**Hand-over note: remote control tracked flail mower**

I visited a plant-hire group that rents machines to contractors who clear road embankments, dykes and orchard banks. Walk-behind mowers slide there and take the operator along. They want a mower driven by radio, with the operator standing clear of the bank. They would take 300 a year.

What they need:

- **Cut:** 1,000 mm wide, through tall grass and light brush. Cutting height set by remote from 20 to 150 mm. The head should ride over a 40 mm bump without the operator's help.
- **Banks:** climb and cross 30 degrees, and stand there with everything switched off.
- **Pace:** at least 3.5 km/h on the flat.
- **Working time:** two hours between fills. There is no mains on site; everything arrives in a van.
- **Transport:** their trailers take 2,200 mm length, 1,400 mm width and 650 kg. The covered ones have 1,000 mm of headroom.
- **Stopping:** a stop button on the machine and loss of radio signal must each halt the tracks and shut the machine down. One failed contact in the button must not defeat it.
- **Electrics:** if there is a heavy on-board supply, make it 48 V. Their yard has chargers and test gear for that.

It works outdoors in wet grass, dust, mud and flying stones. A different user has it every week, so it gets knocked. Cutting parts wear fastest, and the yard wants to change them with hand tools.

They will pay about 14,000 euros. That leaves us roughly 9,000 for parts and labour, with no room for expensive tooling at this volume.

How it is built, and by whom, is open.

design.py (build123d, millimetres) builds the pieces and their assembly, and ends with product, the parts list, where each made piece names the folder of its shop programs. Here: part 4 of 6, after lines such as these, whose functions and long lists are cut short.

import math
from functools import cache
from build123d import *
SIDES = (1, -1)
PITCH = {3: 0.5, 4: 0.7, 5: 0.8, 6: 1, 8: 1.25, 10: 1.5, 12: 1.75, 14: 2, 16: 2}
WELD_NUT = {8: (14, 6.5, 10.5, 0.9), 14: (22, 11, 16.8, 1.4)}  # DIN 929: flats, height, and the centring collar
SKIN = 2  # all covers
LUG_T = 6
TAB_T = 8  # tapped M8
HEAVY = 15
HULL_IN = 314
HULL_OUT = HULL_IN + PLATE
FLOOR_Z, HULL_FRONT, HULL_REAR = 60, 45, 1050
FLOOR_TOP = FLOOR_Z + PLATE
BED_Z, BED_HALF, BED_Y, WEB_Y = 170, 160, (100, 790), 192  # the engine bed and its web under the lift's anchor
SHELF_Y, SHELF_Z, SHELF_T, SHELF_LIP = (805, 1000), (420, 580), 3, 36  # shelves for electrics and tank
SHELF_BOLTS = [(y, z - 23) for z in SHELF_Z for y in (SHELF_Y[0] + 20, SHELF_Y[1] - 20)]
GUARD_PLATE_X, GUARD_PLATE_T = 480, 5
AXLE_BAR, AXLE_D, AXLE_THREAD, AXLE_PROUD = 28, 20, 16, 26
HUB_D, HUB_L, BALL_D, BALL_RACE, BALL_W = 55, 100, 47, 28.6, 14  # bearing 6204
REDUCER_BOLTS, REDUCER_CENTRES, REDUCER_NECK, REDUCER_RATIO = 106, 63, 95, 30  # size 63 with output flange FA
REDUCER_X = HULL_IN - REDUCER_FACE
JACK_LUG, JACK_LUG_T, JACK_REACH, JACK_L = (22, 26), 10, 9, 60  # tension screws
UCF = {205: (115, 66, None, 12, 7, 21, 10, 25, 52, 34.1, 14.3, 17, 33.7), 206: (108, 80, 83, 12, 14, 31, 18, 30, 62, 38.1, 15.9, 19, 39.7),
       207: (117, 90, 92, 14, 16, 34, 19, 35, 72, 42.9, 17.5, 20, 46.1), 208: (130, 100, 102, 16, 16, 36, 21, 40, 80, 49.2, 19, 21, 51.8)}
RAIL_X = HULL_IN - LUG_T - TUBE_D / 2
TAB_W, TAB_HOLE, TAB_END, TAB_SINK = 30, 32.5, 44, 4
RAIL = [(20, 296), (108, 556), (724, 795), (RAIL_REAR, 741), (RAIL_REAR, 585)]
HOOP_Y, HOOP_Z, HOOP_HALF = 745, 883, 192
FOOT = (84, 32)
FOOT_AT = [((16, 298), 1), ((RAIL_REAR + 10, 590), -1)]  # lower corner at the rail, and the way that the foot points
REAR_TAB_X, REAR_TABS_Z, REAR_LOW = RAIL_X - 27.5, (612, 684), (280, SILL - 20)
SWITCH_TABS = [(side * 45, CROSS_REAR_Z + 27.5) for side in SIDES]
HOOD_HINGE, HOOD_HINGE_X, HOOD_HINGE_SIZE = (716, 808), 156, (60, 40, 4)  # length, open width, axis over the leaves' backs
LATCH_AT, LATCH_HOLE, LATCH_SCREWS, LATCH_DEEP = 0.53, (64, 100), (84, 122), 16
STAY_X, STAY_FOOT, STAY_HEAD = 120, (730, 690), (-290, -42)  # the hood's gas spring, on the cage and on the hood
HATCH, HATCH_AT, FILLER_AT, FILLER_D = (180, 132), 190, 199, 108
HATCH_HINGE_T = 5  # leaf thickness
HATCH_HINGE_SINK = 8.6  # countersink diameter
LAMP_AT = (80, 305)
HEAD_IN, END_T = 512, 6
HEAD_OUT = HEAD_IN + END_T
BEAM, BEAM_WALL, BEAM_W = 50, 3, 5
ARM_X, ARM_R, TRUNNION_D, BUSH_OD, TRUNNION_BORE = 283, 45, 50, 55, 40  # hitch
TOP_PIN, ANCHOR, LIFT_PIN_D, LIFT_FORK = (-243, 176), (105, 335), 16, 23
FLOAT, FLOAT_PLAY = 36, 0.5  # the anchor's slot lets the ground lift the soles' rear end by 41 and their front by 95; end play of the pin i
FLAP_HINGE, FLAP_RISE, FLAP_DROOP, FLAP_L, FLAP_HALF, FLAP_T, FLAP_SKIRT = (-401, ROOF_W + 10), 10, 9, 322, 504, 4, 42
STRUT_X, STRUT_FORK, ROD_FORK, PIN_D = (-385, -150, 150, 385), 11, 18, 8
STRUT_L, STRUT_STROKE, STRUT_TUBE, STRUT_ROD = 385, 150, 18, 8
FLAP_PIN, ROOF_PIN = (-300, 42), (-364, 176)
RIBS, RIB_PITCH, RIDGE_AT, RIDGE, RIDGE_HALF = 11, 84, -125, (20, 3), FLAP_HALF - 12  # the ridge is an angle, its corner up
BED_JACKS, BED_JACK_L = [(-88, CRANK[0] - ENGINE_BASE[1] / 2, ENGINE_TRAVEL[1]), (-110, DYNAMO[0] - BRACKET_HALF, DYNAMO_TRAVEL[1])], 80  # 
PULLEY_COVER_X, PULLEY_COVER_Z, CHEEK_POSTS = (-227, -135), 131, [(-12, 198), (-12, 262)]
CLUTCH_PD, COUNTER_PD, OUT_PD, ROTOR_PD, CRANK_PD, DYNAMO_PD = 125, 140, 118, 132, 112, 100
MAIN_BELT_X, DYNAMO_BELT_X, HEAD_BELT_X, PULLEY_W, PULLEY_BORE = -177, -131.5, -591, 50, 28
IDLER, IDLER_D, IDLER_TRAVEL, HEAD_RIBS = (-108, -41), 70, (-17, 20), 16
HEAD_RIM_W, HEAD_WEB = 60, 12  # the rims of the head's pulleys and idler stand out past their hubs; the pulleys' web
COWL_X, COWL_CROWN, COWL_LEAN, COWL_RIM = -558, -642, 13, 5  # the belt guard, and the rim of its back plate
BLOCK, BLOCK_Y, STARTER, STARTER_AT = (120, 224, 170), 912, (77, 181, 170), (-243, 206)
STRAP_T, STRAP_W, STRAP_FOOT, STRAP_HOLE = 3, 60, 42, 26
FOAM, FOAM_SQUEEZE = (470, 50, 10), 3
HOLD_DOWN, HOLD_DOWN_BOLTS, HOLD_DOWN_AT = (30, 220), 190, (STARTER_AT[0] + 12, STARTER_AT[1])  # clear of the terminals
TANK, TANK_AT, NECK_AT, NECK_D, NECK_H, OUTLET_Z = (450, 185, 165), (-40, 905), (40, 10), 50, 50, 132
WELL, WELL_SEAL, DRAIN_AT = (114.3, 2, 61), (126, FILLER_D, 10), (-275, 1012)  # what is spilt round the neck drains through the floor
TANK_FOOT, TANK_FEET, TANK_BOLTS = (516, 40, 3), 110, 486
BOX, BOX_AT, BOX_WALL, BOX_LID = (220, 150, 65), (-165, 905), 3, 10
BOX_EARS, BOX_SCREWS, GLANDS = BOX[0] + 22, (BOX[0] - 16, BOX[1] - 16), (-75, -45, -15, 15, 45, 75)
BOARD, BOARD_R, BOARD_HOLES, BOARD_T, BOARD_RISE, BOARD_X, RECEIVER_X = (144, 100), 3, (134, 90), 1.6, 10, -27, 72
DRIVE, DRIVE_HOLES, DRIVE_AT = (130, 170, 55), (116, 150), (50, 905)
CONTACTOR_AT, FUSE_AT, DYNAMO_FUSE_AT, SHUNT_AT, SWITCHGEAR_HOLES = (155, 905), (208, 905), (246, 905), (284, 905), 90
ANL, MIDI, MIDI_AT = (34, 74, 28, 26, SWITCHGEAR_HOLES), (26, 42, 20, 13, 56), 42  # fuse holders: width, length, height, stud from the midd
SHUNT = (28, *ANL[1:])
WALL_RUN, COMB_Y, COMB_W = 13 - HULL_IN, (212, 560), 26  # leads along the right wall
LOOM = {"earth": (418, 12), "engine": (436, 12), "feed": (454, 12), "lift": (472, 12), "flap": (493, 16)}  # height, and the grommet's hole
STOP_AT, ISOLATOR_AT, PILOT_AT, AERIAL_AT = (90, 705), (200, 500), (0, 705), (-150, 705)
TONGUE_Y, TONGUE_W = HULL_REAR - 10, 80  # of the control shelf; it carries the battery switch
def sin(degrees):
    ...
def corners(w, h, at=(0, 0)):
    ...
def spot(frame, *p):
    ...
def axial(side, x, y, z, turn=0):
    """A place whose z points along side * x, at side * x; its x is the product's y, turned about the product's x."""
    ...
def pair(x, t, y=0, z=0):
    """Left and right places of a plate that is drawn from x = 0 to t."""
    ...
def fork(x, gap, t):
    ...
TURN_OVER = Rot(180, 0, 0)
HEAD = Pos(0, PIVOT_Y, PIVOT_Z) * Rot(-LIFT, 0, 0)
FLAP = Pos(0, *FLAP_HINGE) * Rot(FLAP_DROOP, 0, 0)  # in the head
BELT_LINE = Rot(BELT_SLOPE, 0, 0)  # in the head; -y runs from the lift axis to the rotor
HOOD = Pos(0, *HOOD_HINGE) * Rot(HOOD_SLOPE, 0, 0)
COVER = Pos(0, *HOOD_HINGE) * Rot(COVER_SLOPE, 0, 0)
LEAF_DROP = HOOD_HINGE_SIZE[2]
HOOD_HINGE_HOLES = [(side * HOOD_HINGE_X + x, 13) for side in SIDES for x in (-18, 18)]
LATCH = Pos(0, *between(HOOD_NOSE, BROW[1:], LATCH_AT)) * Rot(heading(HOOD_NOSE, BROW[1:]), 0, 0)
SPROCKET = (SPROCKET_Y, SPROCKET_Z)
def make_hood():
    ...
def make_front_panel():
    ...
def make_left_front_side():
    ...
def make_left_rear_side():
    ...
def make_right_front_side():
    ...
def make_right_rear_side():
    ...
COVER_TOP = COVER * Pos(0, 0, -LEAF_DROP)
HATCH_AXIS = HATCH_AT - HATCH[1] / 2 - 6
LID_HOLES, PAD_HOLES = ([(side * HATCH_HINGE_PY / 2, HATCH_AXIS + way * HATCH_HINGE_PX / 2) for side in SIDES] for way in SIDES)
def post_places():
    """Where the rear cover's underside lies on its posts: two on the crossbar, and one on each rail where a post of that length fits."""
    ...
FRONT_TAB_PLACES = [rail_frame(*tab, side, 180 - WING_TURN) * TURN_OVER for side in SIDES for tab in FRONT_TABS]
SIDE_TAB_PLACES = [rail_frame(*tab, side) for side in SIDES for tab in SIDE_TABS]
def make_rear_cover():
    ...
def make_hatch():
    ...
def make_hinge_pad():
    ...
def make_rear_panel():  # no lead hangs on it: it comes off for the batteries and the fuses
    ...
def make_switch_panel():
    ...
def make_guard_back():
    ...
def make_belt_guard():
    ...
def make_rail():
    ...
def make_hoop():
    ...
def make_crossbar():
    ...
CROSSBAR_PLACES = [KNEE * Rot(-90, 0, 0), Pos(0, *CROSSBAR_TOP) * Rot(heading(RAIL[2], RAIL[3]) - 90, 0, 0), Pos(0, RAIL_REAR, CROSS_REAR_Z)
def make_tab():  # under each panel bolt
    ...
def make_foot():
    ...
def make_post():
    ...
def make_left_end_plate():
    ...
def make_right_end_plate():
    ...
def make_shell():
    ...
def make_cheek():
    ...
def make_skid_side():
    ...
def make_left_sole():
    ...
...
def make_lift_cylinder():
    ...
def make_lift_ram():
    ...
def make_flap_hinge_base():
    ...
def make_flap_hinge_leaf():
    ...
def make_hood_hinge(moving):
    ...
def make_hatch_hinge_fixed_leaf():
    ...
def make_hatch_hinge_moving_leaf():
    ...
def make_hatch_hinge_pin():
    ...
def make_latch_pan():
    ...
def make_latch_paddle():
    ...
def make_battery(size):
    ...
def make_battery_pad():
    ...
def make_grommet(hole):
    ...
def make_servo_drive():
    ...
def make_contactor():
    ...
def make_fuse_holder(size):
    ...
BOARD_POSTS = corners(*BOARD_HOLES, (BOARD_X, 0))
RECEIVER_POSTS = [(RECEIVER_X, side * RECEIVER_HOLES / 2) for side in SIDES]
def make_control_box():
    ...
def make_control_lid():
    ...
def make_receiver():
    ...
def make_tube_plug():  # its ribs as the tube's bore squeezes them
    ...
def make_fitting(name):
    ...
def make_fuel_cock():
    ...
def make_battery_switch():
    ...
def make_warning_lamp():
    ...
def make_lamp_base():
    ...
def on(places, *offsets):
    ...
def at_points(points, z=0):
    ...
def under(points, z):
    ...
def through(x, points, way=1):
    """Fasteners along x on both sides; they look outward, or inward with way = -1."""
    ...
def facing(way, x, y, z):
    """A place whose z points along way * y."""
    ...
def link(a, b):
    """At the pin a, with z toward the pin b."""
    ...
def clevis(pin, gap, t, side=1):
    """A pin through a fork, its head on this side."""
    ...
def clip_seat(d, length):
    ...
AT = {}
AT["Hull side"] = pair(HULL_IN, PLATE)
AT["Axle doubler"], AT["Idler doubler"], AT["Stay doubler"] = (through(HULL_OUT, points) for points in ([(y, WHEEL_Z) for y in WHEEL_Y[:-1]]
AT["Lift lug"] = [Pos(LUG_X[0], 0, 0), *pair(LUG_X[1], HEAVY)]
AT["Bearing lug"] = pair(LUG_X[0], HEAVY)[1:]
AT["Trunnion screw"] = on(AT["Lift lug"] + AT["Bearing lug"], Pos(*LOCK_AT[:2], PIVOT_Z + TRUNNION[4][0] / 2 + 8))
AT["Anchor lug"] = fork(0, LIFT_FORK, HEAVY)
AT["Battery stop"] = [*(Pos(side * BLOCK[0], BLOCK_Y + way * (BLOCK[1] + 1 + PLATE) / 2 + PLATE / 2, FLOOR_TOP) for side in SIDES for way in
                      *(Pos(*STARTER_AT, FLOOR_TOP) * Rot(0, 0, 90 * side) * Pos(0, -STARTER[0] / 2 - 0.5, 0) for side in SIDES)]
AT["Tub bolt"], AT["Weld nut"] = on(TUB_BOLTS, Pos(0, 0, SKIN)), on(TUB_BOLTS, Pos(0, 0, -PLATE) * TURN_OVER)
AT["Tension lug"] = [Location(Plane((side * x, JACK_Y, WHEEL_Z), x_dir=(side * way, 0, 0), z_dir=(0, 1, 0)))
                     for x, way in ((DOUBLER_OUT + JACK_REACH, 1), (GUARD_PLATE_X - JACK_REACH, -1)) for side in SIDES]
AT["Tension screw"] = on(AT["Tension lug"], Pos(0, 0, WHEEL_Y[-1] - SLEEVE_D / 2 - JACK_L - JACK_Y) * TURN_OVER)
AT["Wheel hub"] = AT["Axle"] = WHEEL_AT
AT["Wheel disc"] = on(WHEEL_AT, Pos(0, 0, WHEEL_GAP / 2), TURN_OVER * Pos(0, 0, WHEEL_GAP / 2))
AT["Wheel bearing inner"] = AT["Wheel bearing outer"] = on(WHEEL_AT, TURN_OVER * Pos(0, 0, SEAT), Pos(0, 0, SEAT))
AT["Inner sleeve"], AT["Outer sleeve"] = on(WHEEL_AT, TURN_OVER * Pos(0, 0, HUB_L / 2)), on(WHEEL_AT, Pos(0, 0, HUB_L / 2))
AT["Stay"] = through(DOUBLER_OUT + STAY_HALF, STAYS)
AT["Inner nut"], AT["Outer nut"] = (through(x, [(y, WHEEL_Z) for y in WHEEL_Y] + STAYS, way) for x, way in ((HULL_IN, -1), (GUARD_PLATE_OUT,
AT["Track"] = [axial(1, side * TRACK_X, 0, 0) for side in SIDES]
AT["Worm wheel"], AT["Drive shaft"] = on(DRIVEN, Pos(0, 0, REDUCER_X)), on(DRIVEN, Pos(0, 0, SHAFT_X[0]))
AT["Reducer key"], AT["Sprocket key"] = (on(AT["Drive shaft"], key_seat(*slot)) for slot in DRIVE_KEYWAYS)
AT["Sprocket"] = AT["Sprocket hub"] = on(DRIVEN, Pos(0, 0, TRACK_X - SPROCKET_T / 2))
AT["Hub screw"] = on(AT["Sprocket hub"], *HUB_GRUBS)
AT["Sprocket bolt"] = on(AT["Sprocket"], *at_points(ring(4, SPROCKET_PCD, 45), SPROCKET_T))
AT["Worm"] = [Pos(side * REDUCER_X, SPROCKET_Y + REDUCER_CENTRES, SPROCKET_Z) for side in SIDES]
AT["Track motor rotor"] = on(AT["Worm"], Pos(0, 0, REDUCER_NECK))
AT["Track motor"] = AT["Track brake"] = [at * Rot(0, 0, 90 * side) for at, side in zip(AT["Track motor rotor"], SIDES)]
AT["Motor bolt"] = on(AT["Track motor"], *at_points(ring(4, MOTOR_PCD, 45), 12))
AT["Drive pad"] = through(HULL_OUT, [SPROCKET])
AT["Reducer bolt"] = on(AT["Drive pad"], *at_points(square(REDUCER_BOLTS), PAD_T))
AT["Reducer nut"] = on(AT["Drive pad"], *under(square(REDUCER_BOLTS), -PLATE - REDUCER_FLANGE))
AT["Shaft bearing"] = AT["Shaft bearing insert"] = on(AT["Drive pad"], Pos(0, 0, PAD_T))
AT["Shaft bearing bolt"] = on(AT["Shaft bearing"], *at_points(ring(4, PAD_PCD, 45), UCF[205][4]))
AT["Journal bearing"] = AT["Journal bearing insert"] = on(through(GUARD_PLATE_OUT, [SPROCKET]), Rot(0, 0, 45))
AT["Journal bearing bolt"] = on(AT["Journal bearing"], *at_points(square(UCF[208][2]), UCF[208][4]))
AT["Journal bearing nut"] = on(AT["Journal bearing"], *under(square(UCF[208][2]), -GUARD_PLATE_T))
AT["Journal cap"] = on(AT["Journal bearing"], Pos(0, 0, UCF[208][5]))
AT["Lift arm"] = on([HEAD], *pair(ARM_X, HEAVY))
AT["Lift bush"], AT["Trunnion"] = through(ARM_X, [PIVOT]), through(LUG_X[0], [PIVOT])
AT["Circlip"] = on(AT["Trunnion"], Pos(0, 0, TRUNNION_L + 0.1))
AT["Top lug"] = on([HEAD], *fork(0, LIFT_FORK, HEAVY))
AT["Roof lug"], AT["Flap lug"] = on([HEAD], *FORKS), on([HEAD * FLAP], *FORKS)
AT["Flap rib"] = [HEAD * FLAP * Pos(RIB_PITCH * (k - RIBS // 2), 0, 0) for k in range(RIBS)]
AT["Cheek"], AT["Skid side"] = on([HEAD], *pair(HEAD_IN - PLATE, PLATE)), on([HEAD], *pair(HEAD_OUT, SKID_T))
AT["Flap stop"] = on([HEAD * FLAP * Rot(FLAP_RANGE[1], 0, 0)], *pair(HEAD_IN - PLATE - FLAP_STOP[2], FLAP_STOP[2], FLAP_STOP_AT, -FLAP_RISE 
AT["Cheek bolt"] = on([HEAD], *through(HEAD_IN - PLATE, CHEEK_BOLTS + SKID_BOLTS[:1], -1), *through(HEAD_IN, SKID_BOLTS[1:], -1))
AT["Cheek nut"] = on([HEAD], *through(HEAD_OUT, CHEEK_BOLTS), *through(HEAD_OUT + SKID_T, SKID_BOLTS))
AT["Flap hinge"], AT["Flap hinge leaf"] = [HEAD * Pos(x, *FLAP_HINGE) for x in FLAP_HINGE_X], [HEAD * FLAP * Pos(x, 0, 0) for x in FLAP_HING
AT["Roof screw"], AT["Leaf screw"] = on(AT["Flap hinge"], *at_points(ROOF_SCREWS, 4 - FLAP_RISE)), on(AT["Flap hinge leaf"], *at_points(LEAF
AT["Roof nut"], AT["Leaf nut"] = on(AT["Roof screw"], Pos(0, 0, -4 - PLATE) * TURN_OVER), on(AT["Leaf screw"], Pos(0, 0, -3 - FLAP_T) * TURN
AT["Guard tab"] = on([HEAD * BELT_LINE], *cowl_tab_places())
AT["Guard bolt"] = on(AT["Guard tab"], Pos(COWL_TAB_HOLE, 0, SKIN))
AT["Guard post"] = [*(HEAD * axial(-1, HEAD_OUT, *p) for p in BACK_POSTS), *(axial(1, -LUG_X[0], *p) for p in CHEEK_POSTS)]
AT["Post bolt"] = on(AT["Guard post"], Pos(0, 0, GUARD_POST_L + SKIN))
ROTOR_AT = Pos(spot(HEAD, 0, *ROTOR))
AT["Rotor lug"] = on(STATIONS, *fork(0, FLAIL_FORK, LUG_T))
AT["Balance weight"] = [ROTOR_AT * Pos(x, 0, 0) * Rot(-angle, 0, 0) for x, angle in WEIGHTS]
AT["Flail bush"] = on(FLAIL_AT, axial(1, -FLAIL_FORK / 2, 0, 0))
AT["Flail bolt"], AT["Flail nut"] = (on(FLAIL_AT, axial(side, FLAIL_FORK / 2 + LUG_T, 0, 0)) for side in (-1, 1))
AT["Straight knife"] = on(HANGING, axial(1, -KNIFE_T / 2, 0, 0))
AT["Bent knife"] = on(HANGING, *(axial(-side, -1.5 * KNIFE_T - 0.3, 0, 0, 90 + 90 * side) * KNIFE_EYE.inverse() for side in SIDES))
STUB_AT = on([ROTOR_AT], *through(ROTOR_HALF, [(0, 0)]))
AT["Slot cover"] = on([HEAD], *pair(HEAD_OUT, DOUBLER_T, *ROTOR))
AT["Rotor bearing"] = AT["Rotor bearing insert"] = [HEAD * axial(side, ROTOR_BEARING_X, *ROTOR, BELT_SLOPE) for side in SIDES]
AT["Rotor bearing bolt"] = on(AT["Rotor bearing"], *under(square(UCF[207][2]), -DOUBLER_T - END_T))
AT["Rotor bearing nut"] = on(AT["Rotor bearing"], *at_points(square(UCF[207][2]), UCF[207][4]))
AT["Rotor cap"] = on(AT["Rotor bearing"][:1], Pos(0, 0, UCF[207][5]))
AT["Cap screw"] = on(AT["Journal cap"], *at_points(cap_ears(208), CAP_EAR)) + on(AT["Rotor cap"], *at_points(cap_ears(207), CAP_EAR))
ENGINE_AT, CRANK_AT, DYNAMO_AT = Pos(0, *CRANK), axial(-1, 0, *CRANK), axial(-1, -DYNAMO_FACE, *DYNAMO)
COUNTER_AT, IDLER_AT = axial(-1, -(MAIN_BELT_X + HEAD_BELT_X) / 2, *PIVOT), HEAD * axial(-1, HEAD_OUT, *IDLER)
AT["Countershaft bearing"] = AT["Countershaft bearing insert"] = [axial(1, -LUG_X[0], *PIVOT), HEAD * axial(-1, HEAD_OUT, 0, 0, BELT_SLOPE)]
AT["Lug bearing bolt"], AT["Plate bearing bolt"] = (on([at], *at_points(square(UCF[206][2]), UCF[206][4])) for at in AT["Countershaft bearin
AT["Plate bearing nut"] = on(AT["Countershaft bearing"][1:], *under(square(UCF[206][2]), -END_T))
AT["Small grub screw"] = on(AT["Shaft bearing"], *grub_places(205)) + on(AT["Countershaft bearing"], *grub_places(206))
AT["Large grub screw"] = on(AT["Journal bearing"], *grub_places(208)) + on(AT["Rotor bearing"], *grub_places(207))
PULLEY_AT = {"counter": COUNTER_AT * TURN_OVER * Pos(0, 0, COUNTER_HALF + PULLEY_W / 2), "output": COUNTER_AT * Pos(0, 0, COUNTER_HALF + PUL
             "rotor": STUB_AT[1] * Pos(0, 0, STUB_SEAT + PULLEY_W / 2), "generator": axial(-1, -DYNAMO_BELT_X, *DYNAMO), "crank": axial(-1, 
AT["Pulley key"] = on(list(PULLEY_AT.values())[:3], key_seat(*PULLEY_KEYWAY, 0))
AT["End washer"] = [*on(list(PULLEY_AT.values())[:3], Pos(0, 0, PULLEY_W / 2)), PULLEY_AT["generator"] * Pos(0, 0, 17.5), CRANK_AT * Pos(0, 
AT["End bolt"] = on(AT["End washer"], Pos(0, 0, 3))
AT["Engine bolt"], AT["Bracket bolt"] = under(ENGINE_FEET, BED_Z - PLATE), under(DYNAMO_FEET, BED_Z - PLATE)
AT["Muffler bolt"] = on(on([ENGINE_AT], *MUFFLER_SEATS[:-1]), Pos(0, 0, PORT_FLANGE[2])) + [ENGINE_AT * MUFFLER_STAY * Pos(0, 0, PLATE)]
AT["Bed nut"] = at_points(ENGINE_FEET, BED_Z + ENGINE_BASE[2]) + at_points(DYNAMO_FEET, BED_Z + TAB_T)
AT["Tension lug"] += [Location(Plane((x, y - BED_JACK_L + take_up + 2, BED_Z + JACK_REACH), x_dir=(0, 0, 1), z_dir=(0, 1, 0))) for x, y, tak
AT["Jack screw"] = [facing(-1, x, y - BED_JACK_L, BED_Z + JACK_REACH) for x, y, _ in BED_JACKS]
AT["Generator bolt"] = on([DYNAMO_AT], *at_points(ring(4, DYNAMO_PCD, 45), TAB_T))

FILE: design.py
# Rods and struts, each from its fixed pin to its moving one
RAMS = {"lift": ((0, *ANCHOR), spot(HEAD, 0, *TOP_PIN)),
        "flap": (spot(HEAD, 0, *ROOF_PIN), spot(HEAD * FLAP, 0, *FLAP_PIN)),
        **{f"strut {k}": (spot(HEAD, x, *ROOF_PIN), spot(HEAD * FLAP, x, *FLAP_PIN)) for k, x in enumerate(STRUT_X, 1)},
        "hood": ((STAY_X, *STAY_FOOT), spot(HOOD, STAY_X, *STAY_HEAD))}
STRUTS = list(RAMS.values())[2:]
AT["Flap strut"], AT["Flap strut rod"] = [link(a, b) for a, b in STRUTS[:-1]], [link(b, a) for a, b in STRUTS[:-1]]
AT["Lift bolt"], AT["Lift nut"] = ([clevis(RAMS["lift"][1], LIFT_FORK, HEAVY, side)] for side in (-1, 1))
AT["Lift pin"], AT["Rod pin"] = [clevis(RAMS["lift"][0], LIFT_FORK, HEAVY)], [clevis(p, ROD_FORK, LUG_T) for p in RAMS["flap"]]
AT["Strut pin"] = [clevis(p, STRUT_FORK, LUG_T, 1 if p is RAMS["hood"][0] else -1) for ends in STRUTS for p in ends]
AT["Lift washer"] = on(AT["Lift pin"], Pos(0, 0, -LIFT_FORK - 2 * HEAVY - 3 - FLOAT_PLAY))
AT["Lift pin clip"], AT["Pin clip"] = on(AT["Lift pin"], clip_seat(16, 65)), on(AT["Strut pin"], clip_seat(8, 28)) + on(AT["Rod pin"], clip_seat(8, 35))

# Cage and covers
AT["Rail"], AT["Crossbar"], AT["Post"] = [Pos(side * RAIL_X, 0, 0) for side in SIDES], CROSSBAR_PLACES, post_places()
AT["Tube plug"] = on(AT["Rail"], *(Location(Plane((0, *end), z_dir=Vector(0, *end) - Vector(0, *bend))) for end, bend in (RAIL[:2], RAIL[:-3:-1])))
AT["Tab"] = SIDE_TAB_PLACES + FRONT_TAB_PLACES + [Location(Plane((side * (REAR_TAB_X + TAB_HOLE), HULL_REAR + TAB_SINK, z), x_dir=(-side, 0, 0), z_dir=(0, 1, 0))) for side in SIDES for z in REAR_TABS_Z]
AT["Tab"] += [Location(Plane((x, HULL_REAR + TAB_SINK, z - TAB_HOLE), x_dir=(0, 0, 1), z_dir=(0, 1, 0))) for x, z in SWITCH_TABS]
AT["Cage foot"] = [at * Pos(0, y, z + FOOT[1] / 2) * Rot(90 - 90 * way, 0, 0) for at in pair(HULL_IN - LUG_T, LUG_T) for (y, z), way in FOOT_AT]
AT["Foot bolt"], AT["Foot nut"] = through(HULL_OUT, FOOT_BOLTS), through(HULL_IN - LUG_T, FOOT_BOLTS, -1)
AT["Panel bolt"] = [*on(AT["Tab"], Pos(TAB_HOLE, 0, SKIN - TAB_SINK)), *on(AT["Post"], Pos(0, 0, SKIN))]
AT["Stay bracket"], AT["Hood lug"] = fork(STAY_X, STRUT_FORK, LUG_T), on([HOOD], *fork(STAY_X, STRUT_FORK, LUG_T))
AT["Hood hinge"], AT["Hood hinge leaf"] = ([frame * Pos(side * HOOD_HINGE_X, 0, 0) for side in SIDES] for frame in (COVER, HOOD))
HINGE_SEATS = on([COVER], *at_points(HOOD_HINGE_HOLES, -LEAF_DROP)), on([HOOD], *at_points([(x, -y) for x, y in HOOD_HINGE_HOLES], -LEAF_DROP)) + on([LATCH], *at_points(corners(*LATCH_SCREWS)))
AT["Cover screw"], AT["Hood screw"] = (on(seats, Pos(0, 0, 2)) for seats in HINGE_SEATS)
AT["Cover nut"], AT["Hood nut"] = (on(seats, Pos(0, 0, -SKIN) * TURN_OVER) for seats in HINGE_SEATS)
HATCH_HINGE_PLACE = COVER_TOP * Pos(0, HATCH_AXIS, SKIN) * Rot(0, 0, 90)
AT["Hatch screw"] = on([COVER_TOP], *at_points(LID_HOLES + PAD_HOLES, SKIN + HATCH_HINGE_T + (2.24 * 4 - HATCH_HINGE_SINK) / 2))
AT["Clinch nut"] = on([COVER_TOP], *under(LID_HOLES, 0), *under(PAD_HOLES, -SKIN))

# Electrics and fuel
AT["Battery"] = [Pos(BLOCK[0] * (k - 1.5), BLOCK_Y, FLOOR_TOP) for k in range(4)]
AT["Strap bolt"], AT["Strap nut"] = under(MAIN_STRAP_HOLES, FLOOR_Z), at_points(MAIN_STRAP_HOLES, FLOOR_TOP + STRAP_T) + under(STARTER_STRAP_HOLES, FLOOR_Z)
AT["Hold-down bolt"] = at_points(STARTER_STRAP_HOLES, FLOOR_TOP + STARTER[2] + TAB_T)
HOLD_DOWN_PLACE = Pos(*HOLD_DOWN_AT, FLOOR_TOP + STARTER[2])
CONTROL_FUSE, PUMP_FUSE = (HOLD_DOWN_PLACE * Pos(0, way * MIDI_AT, TAB_T) for way in SIDES)
AT["Fuse screw"] = on([HOLD_DOWN_PLACE], *at_points(MIDI_HOLES, TAB_T + 4))
AT["Cable comb"] = [Pos(0, y, 0) for y in COMB_Y]
AT["Small grommet"] = [facing(-1, WALL_RUN, y, LOOM[name][0]) for y, names in zip(COMB_Y, (("engine", "lift"), ("earth", "engine", "feed", "lift"))) for name in names]
AT["Large grommet"] = [facing(-1, WALL_RUN, y, LOOM["flap"][0]) for y in COMB_Y]
AT["Shelf bolt"], AT["Shelf nut"] = through(HULL_OUT, SHELF_BOLTS), through(HULL_IN - SHELF_T, SHELF_BOLTS, -1)
BOX_PLACE, TANK_PLACE = Pos(*BOX_AT, SHELF_Z[0]), Pos(*TANK_AT, SHELF_Z[1] + TANK_FOOT[2])
AT["Shelf screw"], AT["Gear nut"] = at_points(GEAR_HOLES, SHELF_Z[0] + 4), under(GEAR_HOLES, SHELF_Z[0] - SHELF_T)
AT["Board screw"] = on([BOX_PLACE], *at_points(BOARD_POSTS, BOARD_RISE + BOARD_T), *at_points(RECEIVER_POSTS, BOARD_RISE + 2))
AT["Lid screw"] = on([BOX_PLACE], *at_points(corners(*BOX_SCREWS), BOX[2] + BOX_LID))
AT["Tank foot"] = [Pos(TANK_AT[0], TANK_AT[1] + way * TANK_FEET / 2, SHELF_Z[1]) for way in SIDES]
AT["Tank bolt"], AT["Tank nut"] = at_points(TANK_HOLES, SHELF_Z[1] + TANK_FOOT[2]), under(TANK_HOLES, SHELF_Z[1] - SHELF_T)
NECK_PLACE, OUTLET_PLACE = TANK_PLACE * Pos(*NECK_AT, TANK[2]), TANK_PLACE * facing(-1, 0, -TANK[1] / 2, OUTLET_Z)
COCK_PLACE, PICK_UP_PLACE = OUTLET_PLACE * Pos(0, 0, OUTLET[-1][1]), TANK_PLACE * axial(1, *NECK_AT, SKIN + 10)
AT["Drain tail"] = [NECK_PLACE * WELL_DRAIN, Pos(*DRAIN_AT, FLOOR_TOP)]
STOP_PLACE, PILOT_PLACE, AERIAL_PLACE = (facing(1, x, HULL_REAR + SKIN, z) for x, z in (STOP_AT, PILOT_AT, AERIAL_AT))
ISOLATOR_PLACE = facing(1, ISOLATOR_AT[0], TONGUE_Y, ISOLATOR_AT[1])
LAMP_PLACE, BEHIND = COVER_TOP * Pos(*LAMP_AT), Pos(0, 0, -SKIN) * TURN_OVER
AT["Panel nut"] = [PILOT_PLACE * BEHIND, ISOLATOR_PLACE]

if __name__ == "__main__":
    assembly = Compound(children=[
        Pos() * make_tub(),  # Tub-1
        *[at * make_hull_side() for at in AT["Hull side"]],  # Hull side
        *[at * make_axle_doubler() for at in AT["Axle doubler"]],  # Axle doubler
        *[at * make_idler_doubler() for at in AT["Idler doubler"]],  # Idler doubler
        *[at * make_stay_doubler() for at in AT["Stay doubler"]],  # Stay doubler
        Pos() * make_air_duct(),  # Air duct-1
        Pos() * make_engine_bed(),  # Engine bed-1
        Pos(0, WEB_Y, FLOOR_TOP) * make_bed_web(),  # Bed web-1
        *[at * make_weld_nut(8) for at in AT["Weld nut"]],  # Weld nut
        *[at * make_cable_comb() for at in AT["Cable comb"]],  # Cable comb
        *[at * make_grommet(12) for at in AT["Small grommet"]],  # Small grommet
        *[at * make_grommet(16) for at in AT["Large grommet"]],  # Large grommet
        *[at * make_lift_lug() for at in AT["Lift lug"]],  # Lift lug
        AT["Bearing lug"][0] * make_bearing_lug(),  # Bearing lug-1
        *[at * make_anchor_lug() for at in AT["Anchor lug"]],  # Anchor lug
        *[at * make_battery_stop() for at in AT["Battery stop"]],  # Battery stop
        *[at * make_tension_lug() for at in AT["Tension lug"]],  # Tension lug
        *[at * make_screw(8, JACK_L, True) for at in AT["Tension screw"]],  # Tension screw

        *[at * make_wheel_hub() for at in AT["Wheel hub"]],  # Wheel hub
        *[at * make_wheel_disc() for at in AT["Wheel disc"]],  # Wheel disc
        *[at * make_ring(BALL_D, BALL_RACE + 0.1, BALL_W) for at in AT["Wheel bearing outer"]],  # Wheel bearing outer
        *[at * make_ring(BALL_RACE, AXLE_D, BALL_W) for at in AT["Wheel bearing inner"]],  # Wheel bearing inner
        *[at * make_axle() for at in AT["Axle"]],  # Axle
        *[at * make_inner_sleeve() for at in AT["Inner sleeve"]],  # Inner sleeve
        *[at * make_outer_sleeve() for at in AT["Outer sleeve"]],  # Outer sleeve
        *[at * make_stay() for at in AT["Stay"]],  # Stay
        *[at * make_nut(16) for at in AT["Inner nut"]],  # Inner nut
        *[at * make_nut(16) for at in AT["Outer nut"]],  # Outer nut
        *[at * make_track() for at in AT["Track"]],  # Track
        Pos(GUARD_PLATE_X, 0, 0) * make_left_track_plate(),  # Left track plate-1
        Pos(-GUARD_PLATE_X, 0, 0) * make_right_track_plate(),  # Right track plate-1

        Pos(REDUCER_X, *SPROCKET) * make_reducer(1),  # Left reducer-1
        Pos(-REDUCER_X, *SPROCKET) * make_reducer(-1),  # Right reducer-1
        *[at * make_worm_wheel() for at in AT["Worm wheel"]],  # Worm wheel
        *[at * make_worm() for at in AT["Worm"]],  # Worm
        *[at * make_motor() for at in AT["Track motor"]],  # Track motor
        *[at * make_motor_brake() for at in AT["Track brake"]],  # Track brake
        *[at * make_motor_rotor() for at in AT["Track motor rotor"]],  # Track motor rotor
        *[at * make_bolt(8, 20) for at in AT["Motor bolt"]],  # Motor bolt
        *[at * make_drive_pad() for at in AT["Drive pad"]],  # Drive pad
        *[at * make_bolt(10, 35) for at in AT["Reducer bolt"]],  # Reducer bolt
        *[at * make_nut(10) for at in AT["Reducer nut"]],  # Reducer nut
        *[at * make_drive_shaft() for at in AT["Drive shaft"]],  # Drive shaft
        *[at * make_key(8, 7, 100) for at in AT["Reducer key"]],  # Reducer key
        *[at * make_key(12, 8, 70) for at in AT["Sprocket key"]],  # Sprocket key
        *[at * make_piloted_bearing() for at in AT["Shaft bearing"]],  # Shaft bearing
        *[at * make_bearing_insert(205) for at in AT["Shaft bearing insert"]],  # Shaft bearing insert
        *[at * make_bolt(10, 25) for at in AT["Shaft bearing bolt"]],  # Shaft bearing bolt
        *[at * make_sprocket_hub() for at in AT["Sprocket hub"]],  # Sprocket hub
        *[at * make_sprocket() for at in AT["Sprocket"]],  # Sprocket
        *[at * make_grub_screw(8) for at in AT["Hub screw"]],  # Hub screw
        *[at * make_bolt(10, 25) for at in AT["Sprocket bolt"]],  # Sprocket bolt
        *[at * make_flange_bearing(208) for at in AT["Journal bearing"]],  # Journal bearing
        *[at * make_bearing_insert(208) for at in AT["Journal bearing insert"]],  # Journal bearing insert
        *[at * make_bolt(14, 35) for at in AT["Journal bearing bolt"]],  # Journal bearing bolt
        *[at * make_weld_nut(14) for at in AT["Journal bearing nut"]],  # Journal bearing nut
        *[at * make_bearing_cap(208) for at in AT["Journal cap"]],  # Journal cap
        *[at * make_screw(5, 20, True) for at in AT["Cap screw"]],  # Cap screw
        *[at * make_grub_screw(6) for at in AT["Small grub screw"]],  # Small grub screw
        *[at * make_grub_screw(8) for at in AT["Large grub screw"]],  # Large grub screw

        HEAD * make_shell(),  # Shell-1
        HEAD * Pos(HEAD_IN, 0, 0) * make_left_end_plate(),  # Left end plate-1
        HEAD * Pos(-HEAD_OUT, 0, 0) * make_right_end_plate(),  # Right end plate-1
        HEAD * Pos(0, BEAM_U, BEAM_W) * make_beam(),  # Beam-1
        *[at * make_lift_arm() for at in AT["Lift arm"]],  # Lift arm
        *[at * make_ring(BUSH_OD, TRUNNION_D, HEAVY) for at in AT["Lift bush"]],  # Lift bush
        *[at * make_trunnion() for at in AT["Trunnion"]],  # Trunnion
        *[at * make_grub_screw(8) for at in AT["Trunnion screw"]],  # Trunnion screw
        *[at * make_circlip() for at in AT["Circlip"]],  # Circlip
        *[at * make_top_lug() for at in AT["Top lug"]],  # Top lug
        *[at * make_roof_lug() for at in AT["Roof lug"]],  # Roof lug
        HEAD * Pos(-HEAD_IN, 0, 0) * make_shaft_tube(),  # Shaft tube-1
        *[at * make_cheek() for at in AT["Cheek"]],  # Cheek
        *[at * make_flap_stop() for at in AT["Flap stop"]],  # Flap stop
        *[at * make_skid_side() for at in AT["Skid side"]],  # Skid side
        HEAD * Pos(HEAD_OUT, 0, 0) * make_left_sole(),  # Left sole-1
        HEAD * Pos(-HEAD_OUT, 0, 0) * make_right_sole(),  # Right sole-1
        *[at * make_bolt(10, 25) for at in AT["Cheek bolt"]],  # Cheek bolt
        *[at * make_nut(10) for at in AT["Cheek nut"]],  # Cheek nut
        *[at * make_guard_tab() for at in AT["Guard tab"]],  # Guard tab
        HEAD * BELT_LINE * make_belt_guard(),  # Belt guard-1
        *[at * make_bolt(6, 12) for at in AT["Guard bolt"]],  # Guard bolt
        *[at * make_guard_post() for at in AT["Guard post"]],  # Guard post
        HEAD * Pos(COWL_X, 0, 0) * make_guard_back(),  # Guard back-1
        *[at * make_bolt(8, 16) for at in AT["Post bolt"]],  # Post bolt

        HEAD * FLAP * make_flap(),  # Flap-1
        *[at * make_flap_rib() for at in AT["Flap rib"]],  # Flap rib
        HEAD * FLAP * Pos(0, RIDGE_AT, sum(RIDGE) * sin(45) - FLAP_RISE) * Rot(-135, 0, 0) * make_flap_ridge(),  # Flap ridge-1
        *[at * make_flap_lug() for at in AT["Flap lug"]],  # Flap lug
        *[at * make_flap_hinge_base() for at in AT["Flap hinge"]],  # Flap hinge
        *[at * make_flap_hinge_leaf() for at in AT["Flap hinge leaf"]],  # Flap hinge leaf
        *[at * make_screw(6, 12) for at in AT["Roof screw"]],  # Roof screw
        *[at * make_clinch_nut(6) for at in AT["Roof nut"]],  # Roof nut
        *[at * make_countersunk_screw(5, 10) for at in AT["Leaf screw"]],  # Leaf screw
        *[at * make_clinch_nut(5) for at in AT["Leaf nut"]],  # Leaf nut
        link(*RAMS["flap"]) * make_flap_rod_tube(),  # Flap rod-1
        link(*RAMS["flap"][::-1]) * make_flap_rod_ram(),  # Flap ram-1
        *[at * make_strut_tube() for at in AT["Flap strut"]],  # Flap strut
        *[at * make_strut_rod() for at in AT["Flap strut rod"]],  # Flap strut rod
        link(*RAMS["lift"]) * make_lift_cylinder(),  # Lift cylinder-1
        link(*RAMS["lift"][::-1]) * make_lift_ram(),  # Lift ram-1
        *[at * make_clevis_pin(16, 65) for at in AT["Lift pin"]],  # Lift pin
        AT["Lift bolt"][0] * make_bolt(16, 75),  # Lift bolt-1
        AT["Lift nut"][0] * make_nut(16),  # Lift nut-1
        *[at * make_clevis_pin(8, 35) for at in AT["Rod pin"]],  # Rod pin
        *[at * make_clevis_pin(8, 28) for at in AT["Strut pin"]],  # Strut pin
        *[at * make_ring(28, 16.2, 3) for at in AT["Lift washer"]],  # Lift washer
        *[at * make_r_clip(16) for at in AT["Lift pin clip"]],  # Lift pin clip
        *[at * make_r_clip(8) for at in AT["Pin clip"]],  # Pin clip

        ROTOR_AT * make_rotor_tube(),  # Rotor tube-1
        *[at * make_balance_weight() for at in AT["Balance weight"]],  # Balance weight
        STUB_AT[0] * make_left_stub(),  # Left stub-1
        STUB_AT[1] * make_right_stub(),  # Right stub-1
        *[at * make_rotor_lug() for at in AT["Rotor lug"]],  # Rotor lug
        *[at * make_flail_bush() for at in AT["Flail bush"]],  # Flail bush
        *[at * make_straight_knife() for at in AT["Straight knife"]],  # Straight knife
        *[at * make_bent_knife() for at in AT["Bent knife"]],  # Bent knife
        *[at * make_bolt(10, 40) for at in AT["Flail bolt"]],  # Flail bolt
        *[at * make_nut(10) for at in AT["Flail nut"]],  # Flail nut
        *[at * make_slot_cover() for at in AT["Slot cover"]],  # Slot cover
        *[at * make_flange_bearing(207) for at in AT["Rotor bearing"]],  # Rotor bearing
        *[at * make_bearing_insert(207) for at in AT["Rotor bearing insert"]],  # Rotor bearing insert
        *[at * make_screw(12, 40) for at in AT["Rotor bearing bolt"]],  # Rotor bearing bolt
        *[at * make_nut(12) for at in AT["Rotor bearing nut"]],  # Rotor bearing nut
        AT["Rotor cap"][0] * make_bearing_cap(207),  # Rotor cap-1

        ENGINE_AT * make_engine(),  # Engine-1
        ENGINE_AT * make_engine_shroud(),  # Engine shroud-1
        ENGINE_AT * make_muffler(),  # Muffler-1
        *[at * make_bolt(8, 25) for at in AT["Muffler bolt"]],  # Muffler bolt
        CRANK_AT * make_crankshaft(),  # Crankshaft-1
        CRANK_AT * make_clutch_hub(),  # Clutch hub-1
        CRANK_AT * make_clutch_drum(),  # Clutch drum-1
        PULLEY_AT["crank"] * make_pulley(CRANK_PD, 2, CRANK_D),  # Crank pulley-1
        *[at * make_carriage_bolt(35) for at in AT["Engine bolt"]],  # Engine bolt

        *[at * make_nut(10) for at in AT["Bed nut"]],  # Bed nut
        Pos() * make_generator_bracket(),  # Generator bracket-1
        *[at * make_carriage_bolt(25) for at in AT["Bracket bolt"]],  # Bracket bolt
        *[at * make_screw(8, BED_JACK_L, True) for at in AT["Jack screw"]],  # Jack screw
        DYNAMO_AT * make_generator(),  # Generator-1
        DYNAMO_AT * make_generator_rotor(),  # Generator rotor-1
        *[at * make_bolt(8, 20) for at in AT["Generator bolt"]],  # Generator bolt
        PULLEY_AT["generator"] * make_pulley(DYNAMO_PD, 2, CRANK_D),  # Generator pulley-1
        axial(1, DYNAMO_BELT_X, 0, 0) * make_belt(DYNAMO_BELT, 2),  # Generator belt-1
        COUNTER_AT * make_countershaft(),  # Countershaft-1
        *[at * make_flange_bearing(206) for at in AT["Countershaft bearing"]],  # Countershaft bearing
        *[at * make_bearing_insert(206) for at in AT["Countershaft bearing insert"]],  # Countershaft bearing insert
        *[at * make_bolt(10, 25) for at in AT["Lug bearing bolt"]],  # Lug bearing bolt
        *[at * make_bolt(10, 35) for at in AT["Plate bearing bolt"]],  # Plate bearing bolt
        *[at * make_nut(10) for at in AT["Plate bearing nut"]],  # Plate bearing nut
        *[at * make_key(8, 7, 40) for at in AT["Pulley key"]],  # Pulley key
        PULLEY_AT["counter"] * make_pulley(COUNTER_PD, 3, PULLEY_BORE),  # Countershaft pulley-1
        PULLEY_AT["output"] * make_ribbed_pulley(OUT_PD),  # Output pulley-1
        PULLEY_AT["rotor"] * make_ribbed_pulley(ROTOR_PD),  # Rotor pulley-1
        *[at * make_ring(36, 10.5, 3) for at in AT["End washer"]],  # End washer
        *[at * make_bolt(10, 25) for at in AT["End bolt"]],  # End bolt
        axial(1, MAIN_BELT_X, 0, 0) * make_belt(MAIN_BELT, 3),  # Main belt-1
        HEAD * axial(1, HEAD_BELT_X, 0, 0) * make_belt(HEAD_BELT, HEAD_RIBS, PK),  # Head belt-1
        IDLER_AT * make_idler_spacer(),  # Idler spacer-1
        IDLER_AT * Pos(0, 0, IDLER_SEAT - SKIN) * make_idler_shield(),  # Idler shield-1
        IDLER_AT * make_idler_sleeve(),  # Idler sleeve-1
        IDLER_AT * Pos(0, 0, -HEAD_BELT_X - HEAD_OUT) * make_idler(),  # Idler-1
        IDLER_AT * Pos(0, 0, -END_T) * TURN_OVER * make_bolt(12, 120),  # Idler bolt-1
        IDLER_AT * Pos(0, 0, IDLER_SLEEVE) * make_nut(12),  # Idler nut-1
        Pos() * make_pulley_cover(),  # Pulley cover-1
        Pos(PULLEY_COVER_X[1], 0, 0) * make_cover_end(),  # Cover end-1
        Pos(PULLEY_COVER_X[0], 0, 0) * make_cover_cheek(),  # Cover cheek-1
        *[at * make_bolt(8, 16) for at in AT["Tub bolt"]],  # Tub bolt

        *[at * make_battery(BLOCK) for at in AT["Battery"]],  # Battery
        Pos(*STARTER_AT, FLOOR_TOP) * make_battery(STARTER),  # Starter battery-1
        Pos(0, BLOCK_Y, FLOOR_TOP) * make_battery_strap(),  # Battery strap-1
        Pos(0, BLOCK_Y, FLOOR_TOP + BLOCK[2] - FOAM_SQUEEZE) * make_battery_pad(),  # Battery pad-1
        HOLD_DOWN_PLACE * make_starter_strap(),  # Starter strap-1
        CONTROL_FUSE * make_fuse_holder(MIDI),  # Control fuse-1
        PUMP_FUSE * make_fuse_holder(MIDI),  # Pump fuse-1
        *[at * make_screw(5, 10) for at in AT["Fuse screw"]],  # Fuse screw
        *[at * make_bolt(8, 190) for at in AT["Hold-down bolt"]],  # Hold-down bolt
        *[at * make_bolt(8, 20) for at in AT["Strap bolt"]],  # Strap bolt
        *[at * make_nut(8) for at in AT["Strap nut"]],  # Strap nut
        Pos(0, 0, SHELF_Z[0]) * make_control_shelf(),  # Control shelf-1
        Pos(0, 0, SHELF_Z[1]) * make_tank_shelf(),  # Tank shelf-1
        *[at * make_bolt(8, 20) for at in AT["Shelf bolt"]],  # Shelf bolt
        *[at * make_nut(8) for at in AT["Shelf nut"]],  # Shelf nut
        Pos(*DRIVE_AT, SHELF_Z[0]) * make_servo_drive(),  # Servo drive-1
        Pos(*CONTACTOR_AT, SHELF_Z[0]) * make_contactor(),  # Contactor-1
        Pos(*FUSE_AT, SHELF_Z[0]) * make_fuse_holder(ANL),  # Main fuse-1
        Pos(*DYNAMO_FUSE_AT, SHELF_Z[0]) * make_fuse_holder(ANL),  # Generator fuse-1
        Pos(*SHUNT_AT, SHELF_Z[0]) * make_fuse_holder(SHUNT),  # Battery shunt-1
        BOX_PLACE * make_control_box(),  # Control box-1
        BOX_PLACE * Pos(0, 0, BOX[2]) * make_control_lid(),  # Control lid-1
        BOX_PLACE * Pos(BOARD_X, 0, BOARD_RISE) * make_relay_board(),  # Relay board-1
        BOX_PLACE * Pos(RECEIVER_X, 0, BOARD_RISE) * make_receiver(),  # Receiver-1
        *[at * make_screw(5, 10) for at in AT["Shelf screw"]],  # Shelf screw
        *[at * make_clinch_nut(5) for at in AT["Gear nut"]],  # Gear nut
        *[at * make_screw(3, 8) for at in AT["Board screw"]],  # Board screw
        *[at * make_screw(4, 20) for at in AT["Lid screw"]],  # Lid screw
        TANK_PLACE * make_tank_tray(),  # Tank tray-1
        TANK_PLACE * make_tank_top(),  # Tank top-1
        *[at * make_tank_foot() for at in AT["Tank foot"]],  # Tank foot
        OUTLET_PLACE * make_tank_outlet(),  # Tank outlet-1
        COCK_PLACE * make_fuel_cock(),  # Fuel cock-1
        PICK_UP_PLACE * make_fitting("pick-up"),  # Fuel pick-up-1
        NECK_PLACE * make_spill_well(),  # Spill well-1
        *[at * make_drain_tail() for at in AT["Drain tail"]],  # Drain tail
        NECK_PLACE * make_fitting("neck"),  # Filler neck-1
        NECK_PLACE * make_fitting("cap"),  # Fuel cap-1
        *[at * make_bolt(6, 12) for at in AT["Tank bolt"]],  # Tank bolt
        *[at * make_clinch_nut(6) for at in AT["Tank nut"]],  # Tank nut

        *[at * make_rail() for at in AT["Rail"]],  # Rail
        *[at * make_tube_plug() for at in AT["Tube plug"]],  # Tube plug
        Pos(0, HOOP_Y, 0) * make_hoop(),  # Hoop-1
        *[at * make_crossbar() for at in AT["Crossbar"]],  # Crossbar
        *[at * make_tab() for at in AT["Tab"]],  # Tab
        *[at * make_post() for at in AT["Post"]],  # Post
        *[at * make_foot() for at in AT["Cage foot"]],  # Cage foot
        *[at * make_stay_bracket() for at in AT["Stay bracket"]],  # Stay bracket
        Pos() * make_striker(),  # Striker-1
        *[at * make_bolt(8, 20) for at in AT["Foot bolt"]],  # Foot bolt
        *[at * make_nut(8) for at in AT["Foot nut"]],  # Foot nut
        Pos() * make_front_panel(),  # Front panel-1
        Pos() * make_left_front_side(),  # Left front side-1
        Pos() * make_right_front_side(),  # Right front side-1
        Pos() * make_left_rear_side(),  # Left rear side-1
        Pos() * make_right_rear_side(),  # Right rear side-1
        Pos(0, HULL_REAR, 0) * make_rear_panel(),  # Rear panel-1
        Pos(0, HULL_REAR, 0) * make_switch_panel(),  # Switch panel-1
        Pos() * make_rear_cover(),  # Rear cover-1
        *[at * make_bolt(8, 12) for at in AT["Panel bolt"]],  # Panel bolt
        COVER_TOP * Pos(0, FILLER_AT, -SKIN - WELL_SEAL[2]) * make_ring(*WELL_SEAL),  # Well seal-1
        COVER_TOP * make_hatch(),  # Hatch-1
        COVER_TOP * make_hinge_pad(),  # Hinge pad-1
        HATCH_HINGE_PLACE * make_hatch_hinge_fixed_leaf(),  # Hatch hinge-1
        HATCH_HINGE_PLACE * make_hatch_hinge_moving_leaf(),  # Hatch hinge leaf-1
        HATCH_HINGE_PLACE * make_hatch_hinge_pin(),  # Hatch hinge pin-1
        *[at * make_clinch_nut(4) for at in AT["Clinch nut"]],  # Clinch nut
        *[at * make_countersunk_screw(4, 12) for at in AT["Hatch screw"]],  # Hatch screw
        LAMP_PLACE * make_warning_lamp(),  # Warning lamp-1
        LAMP_PLACE * make_lamp_base(),  # Lamp base-1
        LAMP_PLACE * BEHIND * make_panel_nut(12, 17, 5),  # Lamp nut-1
        STOP_PLACE * make_fitting("stop head"),  # Stop button-1
        STOP_PLACE * make_fitting("stop contacts"),  # Stop contacts-1
        PILOT_PLACE * make_fitting("pilot"),  # Pilot lamp-1
        ISOLATOR_PLACE * make_battery_switch(),  # Battery switch-1
        *[at * make_panel_nut(22, 27, 6) for at in AT["Panel nut"]],  # Panel nut
        AERIAL_PLACE * make_fitting("aerial"),  # Aerial-1
        AERIAL_PLACE * BEHIND * make_panel_nut(6, 10, 3.2),  # Aerial nut-1

        Pos() * make_hood(),  # Hood-1
        *[at * make_hood_lug() for at in AT["Hood lug"]],  # Hood lug
        *[at * make_hood_hinge(False) for at in AT["Hood hinge"]],  # Hood hinge
        *[at * make_hood_hinge(True) for at in AT["Hood hinge leaf"]],  # Hood hinge leaf
        *[at * make_screw(5, 10) for at in AT["Cover screw"]],  # Cover screw
        *[at * make_clinch_nut(5) for at in AT["Cover nut"]],  # Cover nut
        *[at * make_screw(5, 12) for at in AT["Hood screw"]],  # Hood screw
        *[at * make_nut(5) for at in AT["Hood nut"]],  # Hood nut
        LATCH * make_latch_pan(),  # Latch pan-1
        LATCH * make_latch_paddle(),  # Latch paddle-1
        link(*RAMS["hood"]) * make_strut_tube(),  # Hood strut-1
        link(*RAMS["hood"][::-1]) * make_strut_rod(),  # Hood strut rod-1
    ])

    # ------------------------------------------------------------ the pieces

    S235, S355, DC01 = "mild steel S235", "structural steel S355", "steel DC01"
    BLACK, GREY, ORANGE, ZINC, DARK, BRIGHT = "#141416 paint", "#26262b paint", "#f0521e paint", "#cdbf8a zinc steel", "blackened steel", "bright steel"
    STAINLESS = "stainless steel"
    X, Y, Z = Vector(1, 0, 0), Vector(0, 1, 0), Vector(0, 0, 1)

    def made(material, finish, *names, **more):
        return {name: {"folder": name.lower().replace(" ", "_"), "material": material, "finish": finish, **more} for name in names}

    def thread(d, start, end, male=False, pitch=None):
        return {"male": male, "d": d, "pitch": pitch or PITCH.get(d, 1.5), "from": [*start], "to": [*end]}

    def tapped(d, depth, places):
        return [thread(d, spot(at, 0, 0, 0), spot(at, 0, 0, -depth)) for at in places]

    def bought(sold_as, material, finish, grams, *names, **more):
        return {name: {"bought": sold_as, "material": material, "finish": finish, "grams": grams, **more} for name in names}

    def standard(sold_as, *names, **more):
        return {name: {"bought": sold_as, **more} for name in names}

    def bolts(d, length, *names):
        return bought(f"hex flange bolt M{d} x {length}, serrated, class 8.8, zinc plated, DIN 6921", "steel, class 8.8", ZINC, round(make_bolt(d, length).volume * 7.85e-3, 1), *names,
                      threads=[thread(d, (0, 0, 0), (0, 0, -length), True)])

    def nuts(d, *names, kind="serrated"):
        return bought(f"flange nut M{d}, {kind}, class 8, zinc plated, DIN 6923", "steel, class 8", ZINC, round(make_nut(d).volume * 7.85e-3, 1), *names,
                      threads=[thread(d, (0, 0, 0), (0, 0, FLANGE_NUT[d][1]))])

    def bearing_unit(size, name, housing, insert):
        sold_as = f"four-bolt flange ball bearing, {UCF[size][7]} bore, UC{size} insert" + ", tapped for an end cover" * (size > 206) + ", round and piloted, UCFC205" * (size == 205)
        return {**bought(sold_as, "cast iron", BLACK, housing, name, threads=tapped(5, 14, at_points(cap_ears(size), UCF[size][5])) * (size > 206)),
                **bought(sold_as, "bearing steel 100Cr6", BRIGHT, insert, f"{name} insert", threads=tapped(GRUB[size], GRUB[size], grub_places(size)))}

    def gas_spring(newtons, name):
        sold_as = f"eye-ended gas strut {newtons} N, {STRUT_L - STRUT_STROKE} to {STRUT_L} between {PIN_D} mm eyes"
        return {**bought(sold_as, S235, BLACK, 133, name), **bought(sold_as, "steel C35", DARK, 95, f"{name} rod")}

    def pulley(pd, grooves, grams, name):
        return bought(f"V-belt pulley SPA {pd}, {grooves} grooves, bored and keyed", "cast iron", DARK, grams, name)

    def belt(length, ribs, name):
        return bought(f"banded cogged V-belt {ribs} x XPA {length}", "rubber CR", "black rubber", round(0.15 * ribs * length), name)

    ENGINE = "petrol engine, V-twin 764 cc, 18 kW at 3600 rpm, electric start and throttle, pulse fuel pump with filter, fuel shut-off solenoid, 12 V charging coil, 25.4 mm keyed shaft"
    REDUCER = f"worm gearbox reducer NMRV063 {REDUCER_RATIO}:1 with output flange FA"
    MOTOR = "brushless servo motor 48 V 1500 W, 110 frame, 9.5 N m to 1500 rpm, constant power to 3000 rpm, with spring-applied brake 8 N m 24 V and 2500-line encoder"
    GENERATOR, CLUTCH = "permanent-magnet generator 56 V 6000 W with rectifier and a regulator that limits the charging current by a shunt", "centrifugal clutch 60 N m, 25.4 bore, 3 grooves SPA 125"
    LIFTER, FLAPPER = "electro-hydraulic linear actuator 12 V 400 W, 6000 N, stroke 65, rear eye on a 60 mm neck, with check valve and two reversing solenoids 80 A, coils 12 V 1.5 A", "tubular electric linear actuator 12 V 50 W, 2000 N, stroke 40, self-locking, end switches"
    BALL_BEARING = f"ball bearing 6204 2RS, sealed, {AXLE_D} x {BALL_D} x {BALL_W}"
    STRAP_HINGE, BUTT_HINGE, PADDLE = "strap hinge 104 wide, stainless", "butt hinge 60 x 40, stainless", "flush paddle latch 100 x 138, sprung"
    TORQUE_HINGE, LAMP = "torque hinge 40 x 40, left, 0.5 N m, for M4", "amber warning lamp on its base, LED 12 V 3 W"
    CASE, STOP_SWITCH, IDLER_UNIT = "die-cast box IP65 220 x 150 x 75 with 12 cable glands", "emergency stop button 22 mm, 2 NC contacts 10 A", f"flat belt idler {IDLER_D} x {HEAD_RIM_W} on sealed bearings, with stand-off"
    pieces = {
        **made(S235, BLACK, "Tub", "Axle doubler", "Idler doubler", "Stay doubler", "Engine bed", "Bed web", "Cable comb", "Battery stop", "Tension lug", "Left track plate", "Right track plate", "Drive pad", "Wheel disc", "Generator bracket", "Battery strap",
               "Starter strap", "Control shelf", "Tank shelf", "Tank foot", "Shell", "Beam", "Shaft tube", "Roof lug", "Guard post", "Slot cover", "Flap", "Flap rib", "Flap ridge", "Flap lug", "Flap stop"),
        **made(S355, BLACK, "Hull side", "Lift lug", "Bearing lug", "Anchor lug", "Wheel hub", "Left end plate", "Right end plate", "Cheek", "Lift arm", "Top lug", "Rotor tube", "Left stub", "Right stub", "Rotor lug", "Balance weight"),
        **made(DC01, GREY, "Hood", "Front panel", "Rear panel", "Switch panel", "Hatch"), **made(S235, GREY, "Hood lug"), **made(S235, BLACK, "Tank outlet", "Spill well", "Drain tail"),
        **made(DC01, BLACK, "Left front side", "Right front side", "Left rear side", "Right rear side", "Air duct", "Pulley cover", "Cover end", "Cover cheek", "Idler shield", "Tank tray", "Tank top"),
        **made(S235, ORANGE, "Rail", "Hoop", "Crossbar", "Tab", "Post", "Cage foot", "Stay bracket", "Striker"),
        **made(DC01, ORANGE, "Rear cover", "Hinge pad", "Belt guard", "Guard back"), **made(S235, ORANGE, "Guard tab"), **made(S355, ORANGE, "Skid side", "Left sole", "Right sole"),
        **made("steel C45", ZINC, "Axle", threads=[thread(AXLE_THREAD, (0, 0, end[0][1]), (0, 0, end[3][1]), True) for end in AXLE_HALVES]),
        **made("steel C45", ZINC, "Stay", threads=[thread(AXLE_THREAD, (0, 0, way * STAY_END[0][1]), (0, 0, way * STAY_END[3][1]), True) for way in SIDES]), **made(S235, ZINC, "Inner sleeve", "Outer sleeve", "Idler spacer"),
        **made("alloy steel 42CrMo4", DARK, "Drive shaft"),
        **made("steel C45", DARK, "Sprocket hub", "Sprocket", "Trunnion", "Countershaft", "Flail bush", "Straight knife", "Bent knife"),
        **made("FR4", "green", "Relay board"),

        # The end bolts, and all screws that aren't serrated, go in with medium threadlocker, which is no piece here
        **bolts(6, 12, "Tank bolt", "Guard bolt"), **bolts(8, 12, "Panel bolt"), **bolts(8, 16, "Tub bolt", "Post bolt"), **bolts(8, 20, "Generator bolt", "Foot bolt", "Motor bolt", "Strap bolt", "Shelf bolt"),
        **bolts(8, 25, "Muffler bolt"), **bolts(8, 190, "Hold-down bolt"), **bolts(10, 25, "Sprocket bolt", "Shaft bearing bolt", "Cheek bolt", "Lug bearing bolt", "End bolt"), **bolts(10, 35, "Reducer bolt", "Plate bearing bolt"),
        **bolts(10, 40, "Flail bolt"), **bought("socket button head screw M12 x 40, class 8.8, zinc plated, ISO 7380-1", "steel, class 8.8", ZINC, round(make_screw(12, 40).volume * 7.85e-3, 1), "Rotor bearing bolt",
                 threads=[thread(12, (0, 0, 0), (0, 0, -40), True)]),  # low heads: the end knives pass them
         **bolts(12, 120, "Idler bolt"), **bolts(14, 35, "Journal bearing bolt"),
        **nuts(5, "Hood nut"), **nuts(8, "Strap nut", "Shelf nut", "Foot nut"), **nuts(10, "Reducer nut", "Cheek nut", "Bed nut", "Plate bearing nut"), **nuts(10, "Flail nut", kind="all-metal lock nut"),
        **nuts(12, "Rotor bearing nut", "Idler nut"), **nuts(16, "Inner nut", "Outer nut"), **nuts(16, "Lift nut", kind="all-metal lock nut"),
        **bought("hex flange bolt M16 x 75, class 8.8, zinc plated, DIN 6921", "steel, class 8.8", ZINC, 175, "Lift bolt", threads=[thread(16, (0, 0, -37), (0, 0, -75), True)]),
        **{name: bought(f"hexagon weld nut M{d}, DIN 929", "steel DC01", BLACK, grams, name, threads=[thread(d, (0, 0, 0), (0, 0, WELD_NUT[d][1]))])[name]
           for name, d, grams in (("Weld nut", 8, 6), ("Journal bearing nut", 14, 24))},
        **{name: bought(f"socket cap screw M8 x {length}, fully threaded, class 8.8", "steel, class 8.8", DARK, grams, name, threads=[thread(8, (0, 0, 0), (0, 0, -length), True)])[name]
           for name, length, grams in (("Tension screw", JACK_L, 29), ("Jack screw", BED_JACK_L, 35))},

        **{name: bought(f"carriage bolt M10 x {length}, small head and short square neck, ISO 8678, class 8.8, zinc plated", "steel, class 8.8", ZINC, grams, name,
                        threads=[thread(10, (0, 0, -CUP_HEAD[3] - 1), (0, 0, -length), True)])[name] for name, length, grams in (("Engine bolt", 35, 32), ("Bracket bolt", 25, 27))},
        **standard("ISO4762 M5x20", "Cap screw"), **standard("ISO4026 M6x6", "Small grub screw"), **standard("ISO4026 M8x8", "Large grub screw", "Trunnion screw", "Hub screw"),
        **standard("ISO7380 M6x12", "Roof screw", finish=DARK), **standard("ISO10642 M5x10", "Leaf screw", finish=STAINLESS), **standard("ISO10642 M4x12", "Hatch screw", finish=STAINLESS), **standard("ISO7380 M5x12", "Hood screw", finish=STAINLESS),
        **standard("ISO7380 M5x10", "Shelf screw", "Cover screw", "Fuse screw", finish=STAINLESS), **standard("ISO7380 M4x20", "Lid screw"), **standard("ISO7380 M3x8", "Board screw"),
        **standard("CLINCH M4", "Clinch nut"), **standard("CLINCH M5", "Cover nut", "Leaf nut", "Gear nut"), **standard("CLINCH M6", "Roof nut", "Tank nut"),
        **bought(BALL_BEARING, "bearing steel 100Cr6", BRIGHT, 30, "Wheel bearing inner"), **bought(BALL_BEARING, "bearing steel 100Cr6", BRIGHT, 78, "Wheel bearing outer"),
        **bought("tube end plug or cap, plug for tube dia. 25 x 1-2.5", "polyethylene", "black plastic", 2.9, "Tube plug"),
        **bought("parallel key DIN6885 A 8 x 7 x 100, steel C45", "steel C45", BRIGHT, 43, "Reducer key"), **bought("parallel key DIN6885 A 8 x 7 x 40, steel C45", "steel C45", BRIGHT, 17, "Pulley key"),
        **bought("parallel key DIN6885 A 12 x 8 x 70, steel C45", "steel C45", BRIGHT, 51, "Sprocket key"), **bought("shaft end washer 36 x 10.5 x 3", "steel", ZINC, 22, "End washer"),
        **bought("clevis pin ISO2341 B 8 x 28, 2 mm cross hole, zinc-plated", "free-cutting steel", ZINC, 14, "Strut pin"),
        **bought("clevis pin ISO2341 B 8 x 35, 2 mm cross hole, zinc-plated", "free-cutting steel", ZINC, 17, "Rod pin"),
        **bought("clevis pin ISO2341 B 16 x 65, 4 mm cross hole, zinc-plated", "free-cutting steel", ZINC, 118, "Lift pin"), **bought("clevis washer ISO 8738, 16 x 28 x 3", "steel", ZINC, 10, "Lift washer"),
        **bought("R-clip 1.6 mm, for 6 to 8 mm pin, DIN11024, zinc-plated", "spring steel", ZINC, 1.3, "Pin clip", flexible=True),
        **bought("R-clip 3.2 mm, for 12 to 16 mm pin, DIN11024, zinc-plated", "spring steel", ZINC, 9, "Lift pin clip", flexible=True),
        **bought("shaft circlip DIN 471 50 x 2, groove 47 x 2.15", "spring steel", DARK, 10, "Circlip", flexible=True),
        **bought("wrapped composite bush 50 x 55 x 15", "mild steel strip with sintered bronze and PTFE lining", "tin-plated steel", 48, "Lift bush"),
        **bearing_unit(205, "Shaft bearing", 860, 100), **bearing_unit(206, "Countershaft bearing", 960, 140), **bearing_unit(207, "Rotor bearing", 1284, 216), **bearing_unit(208, "Journal bearing", 1621, 279),
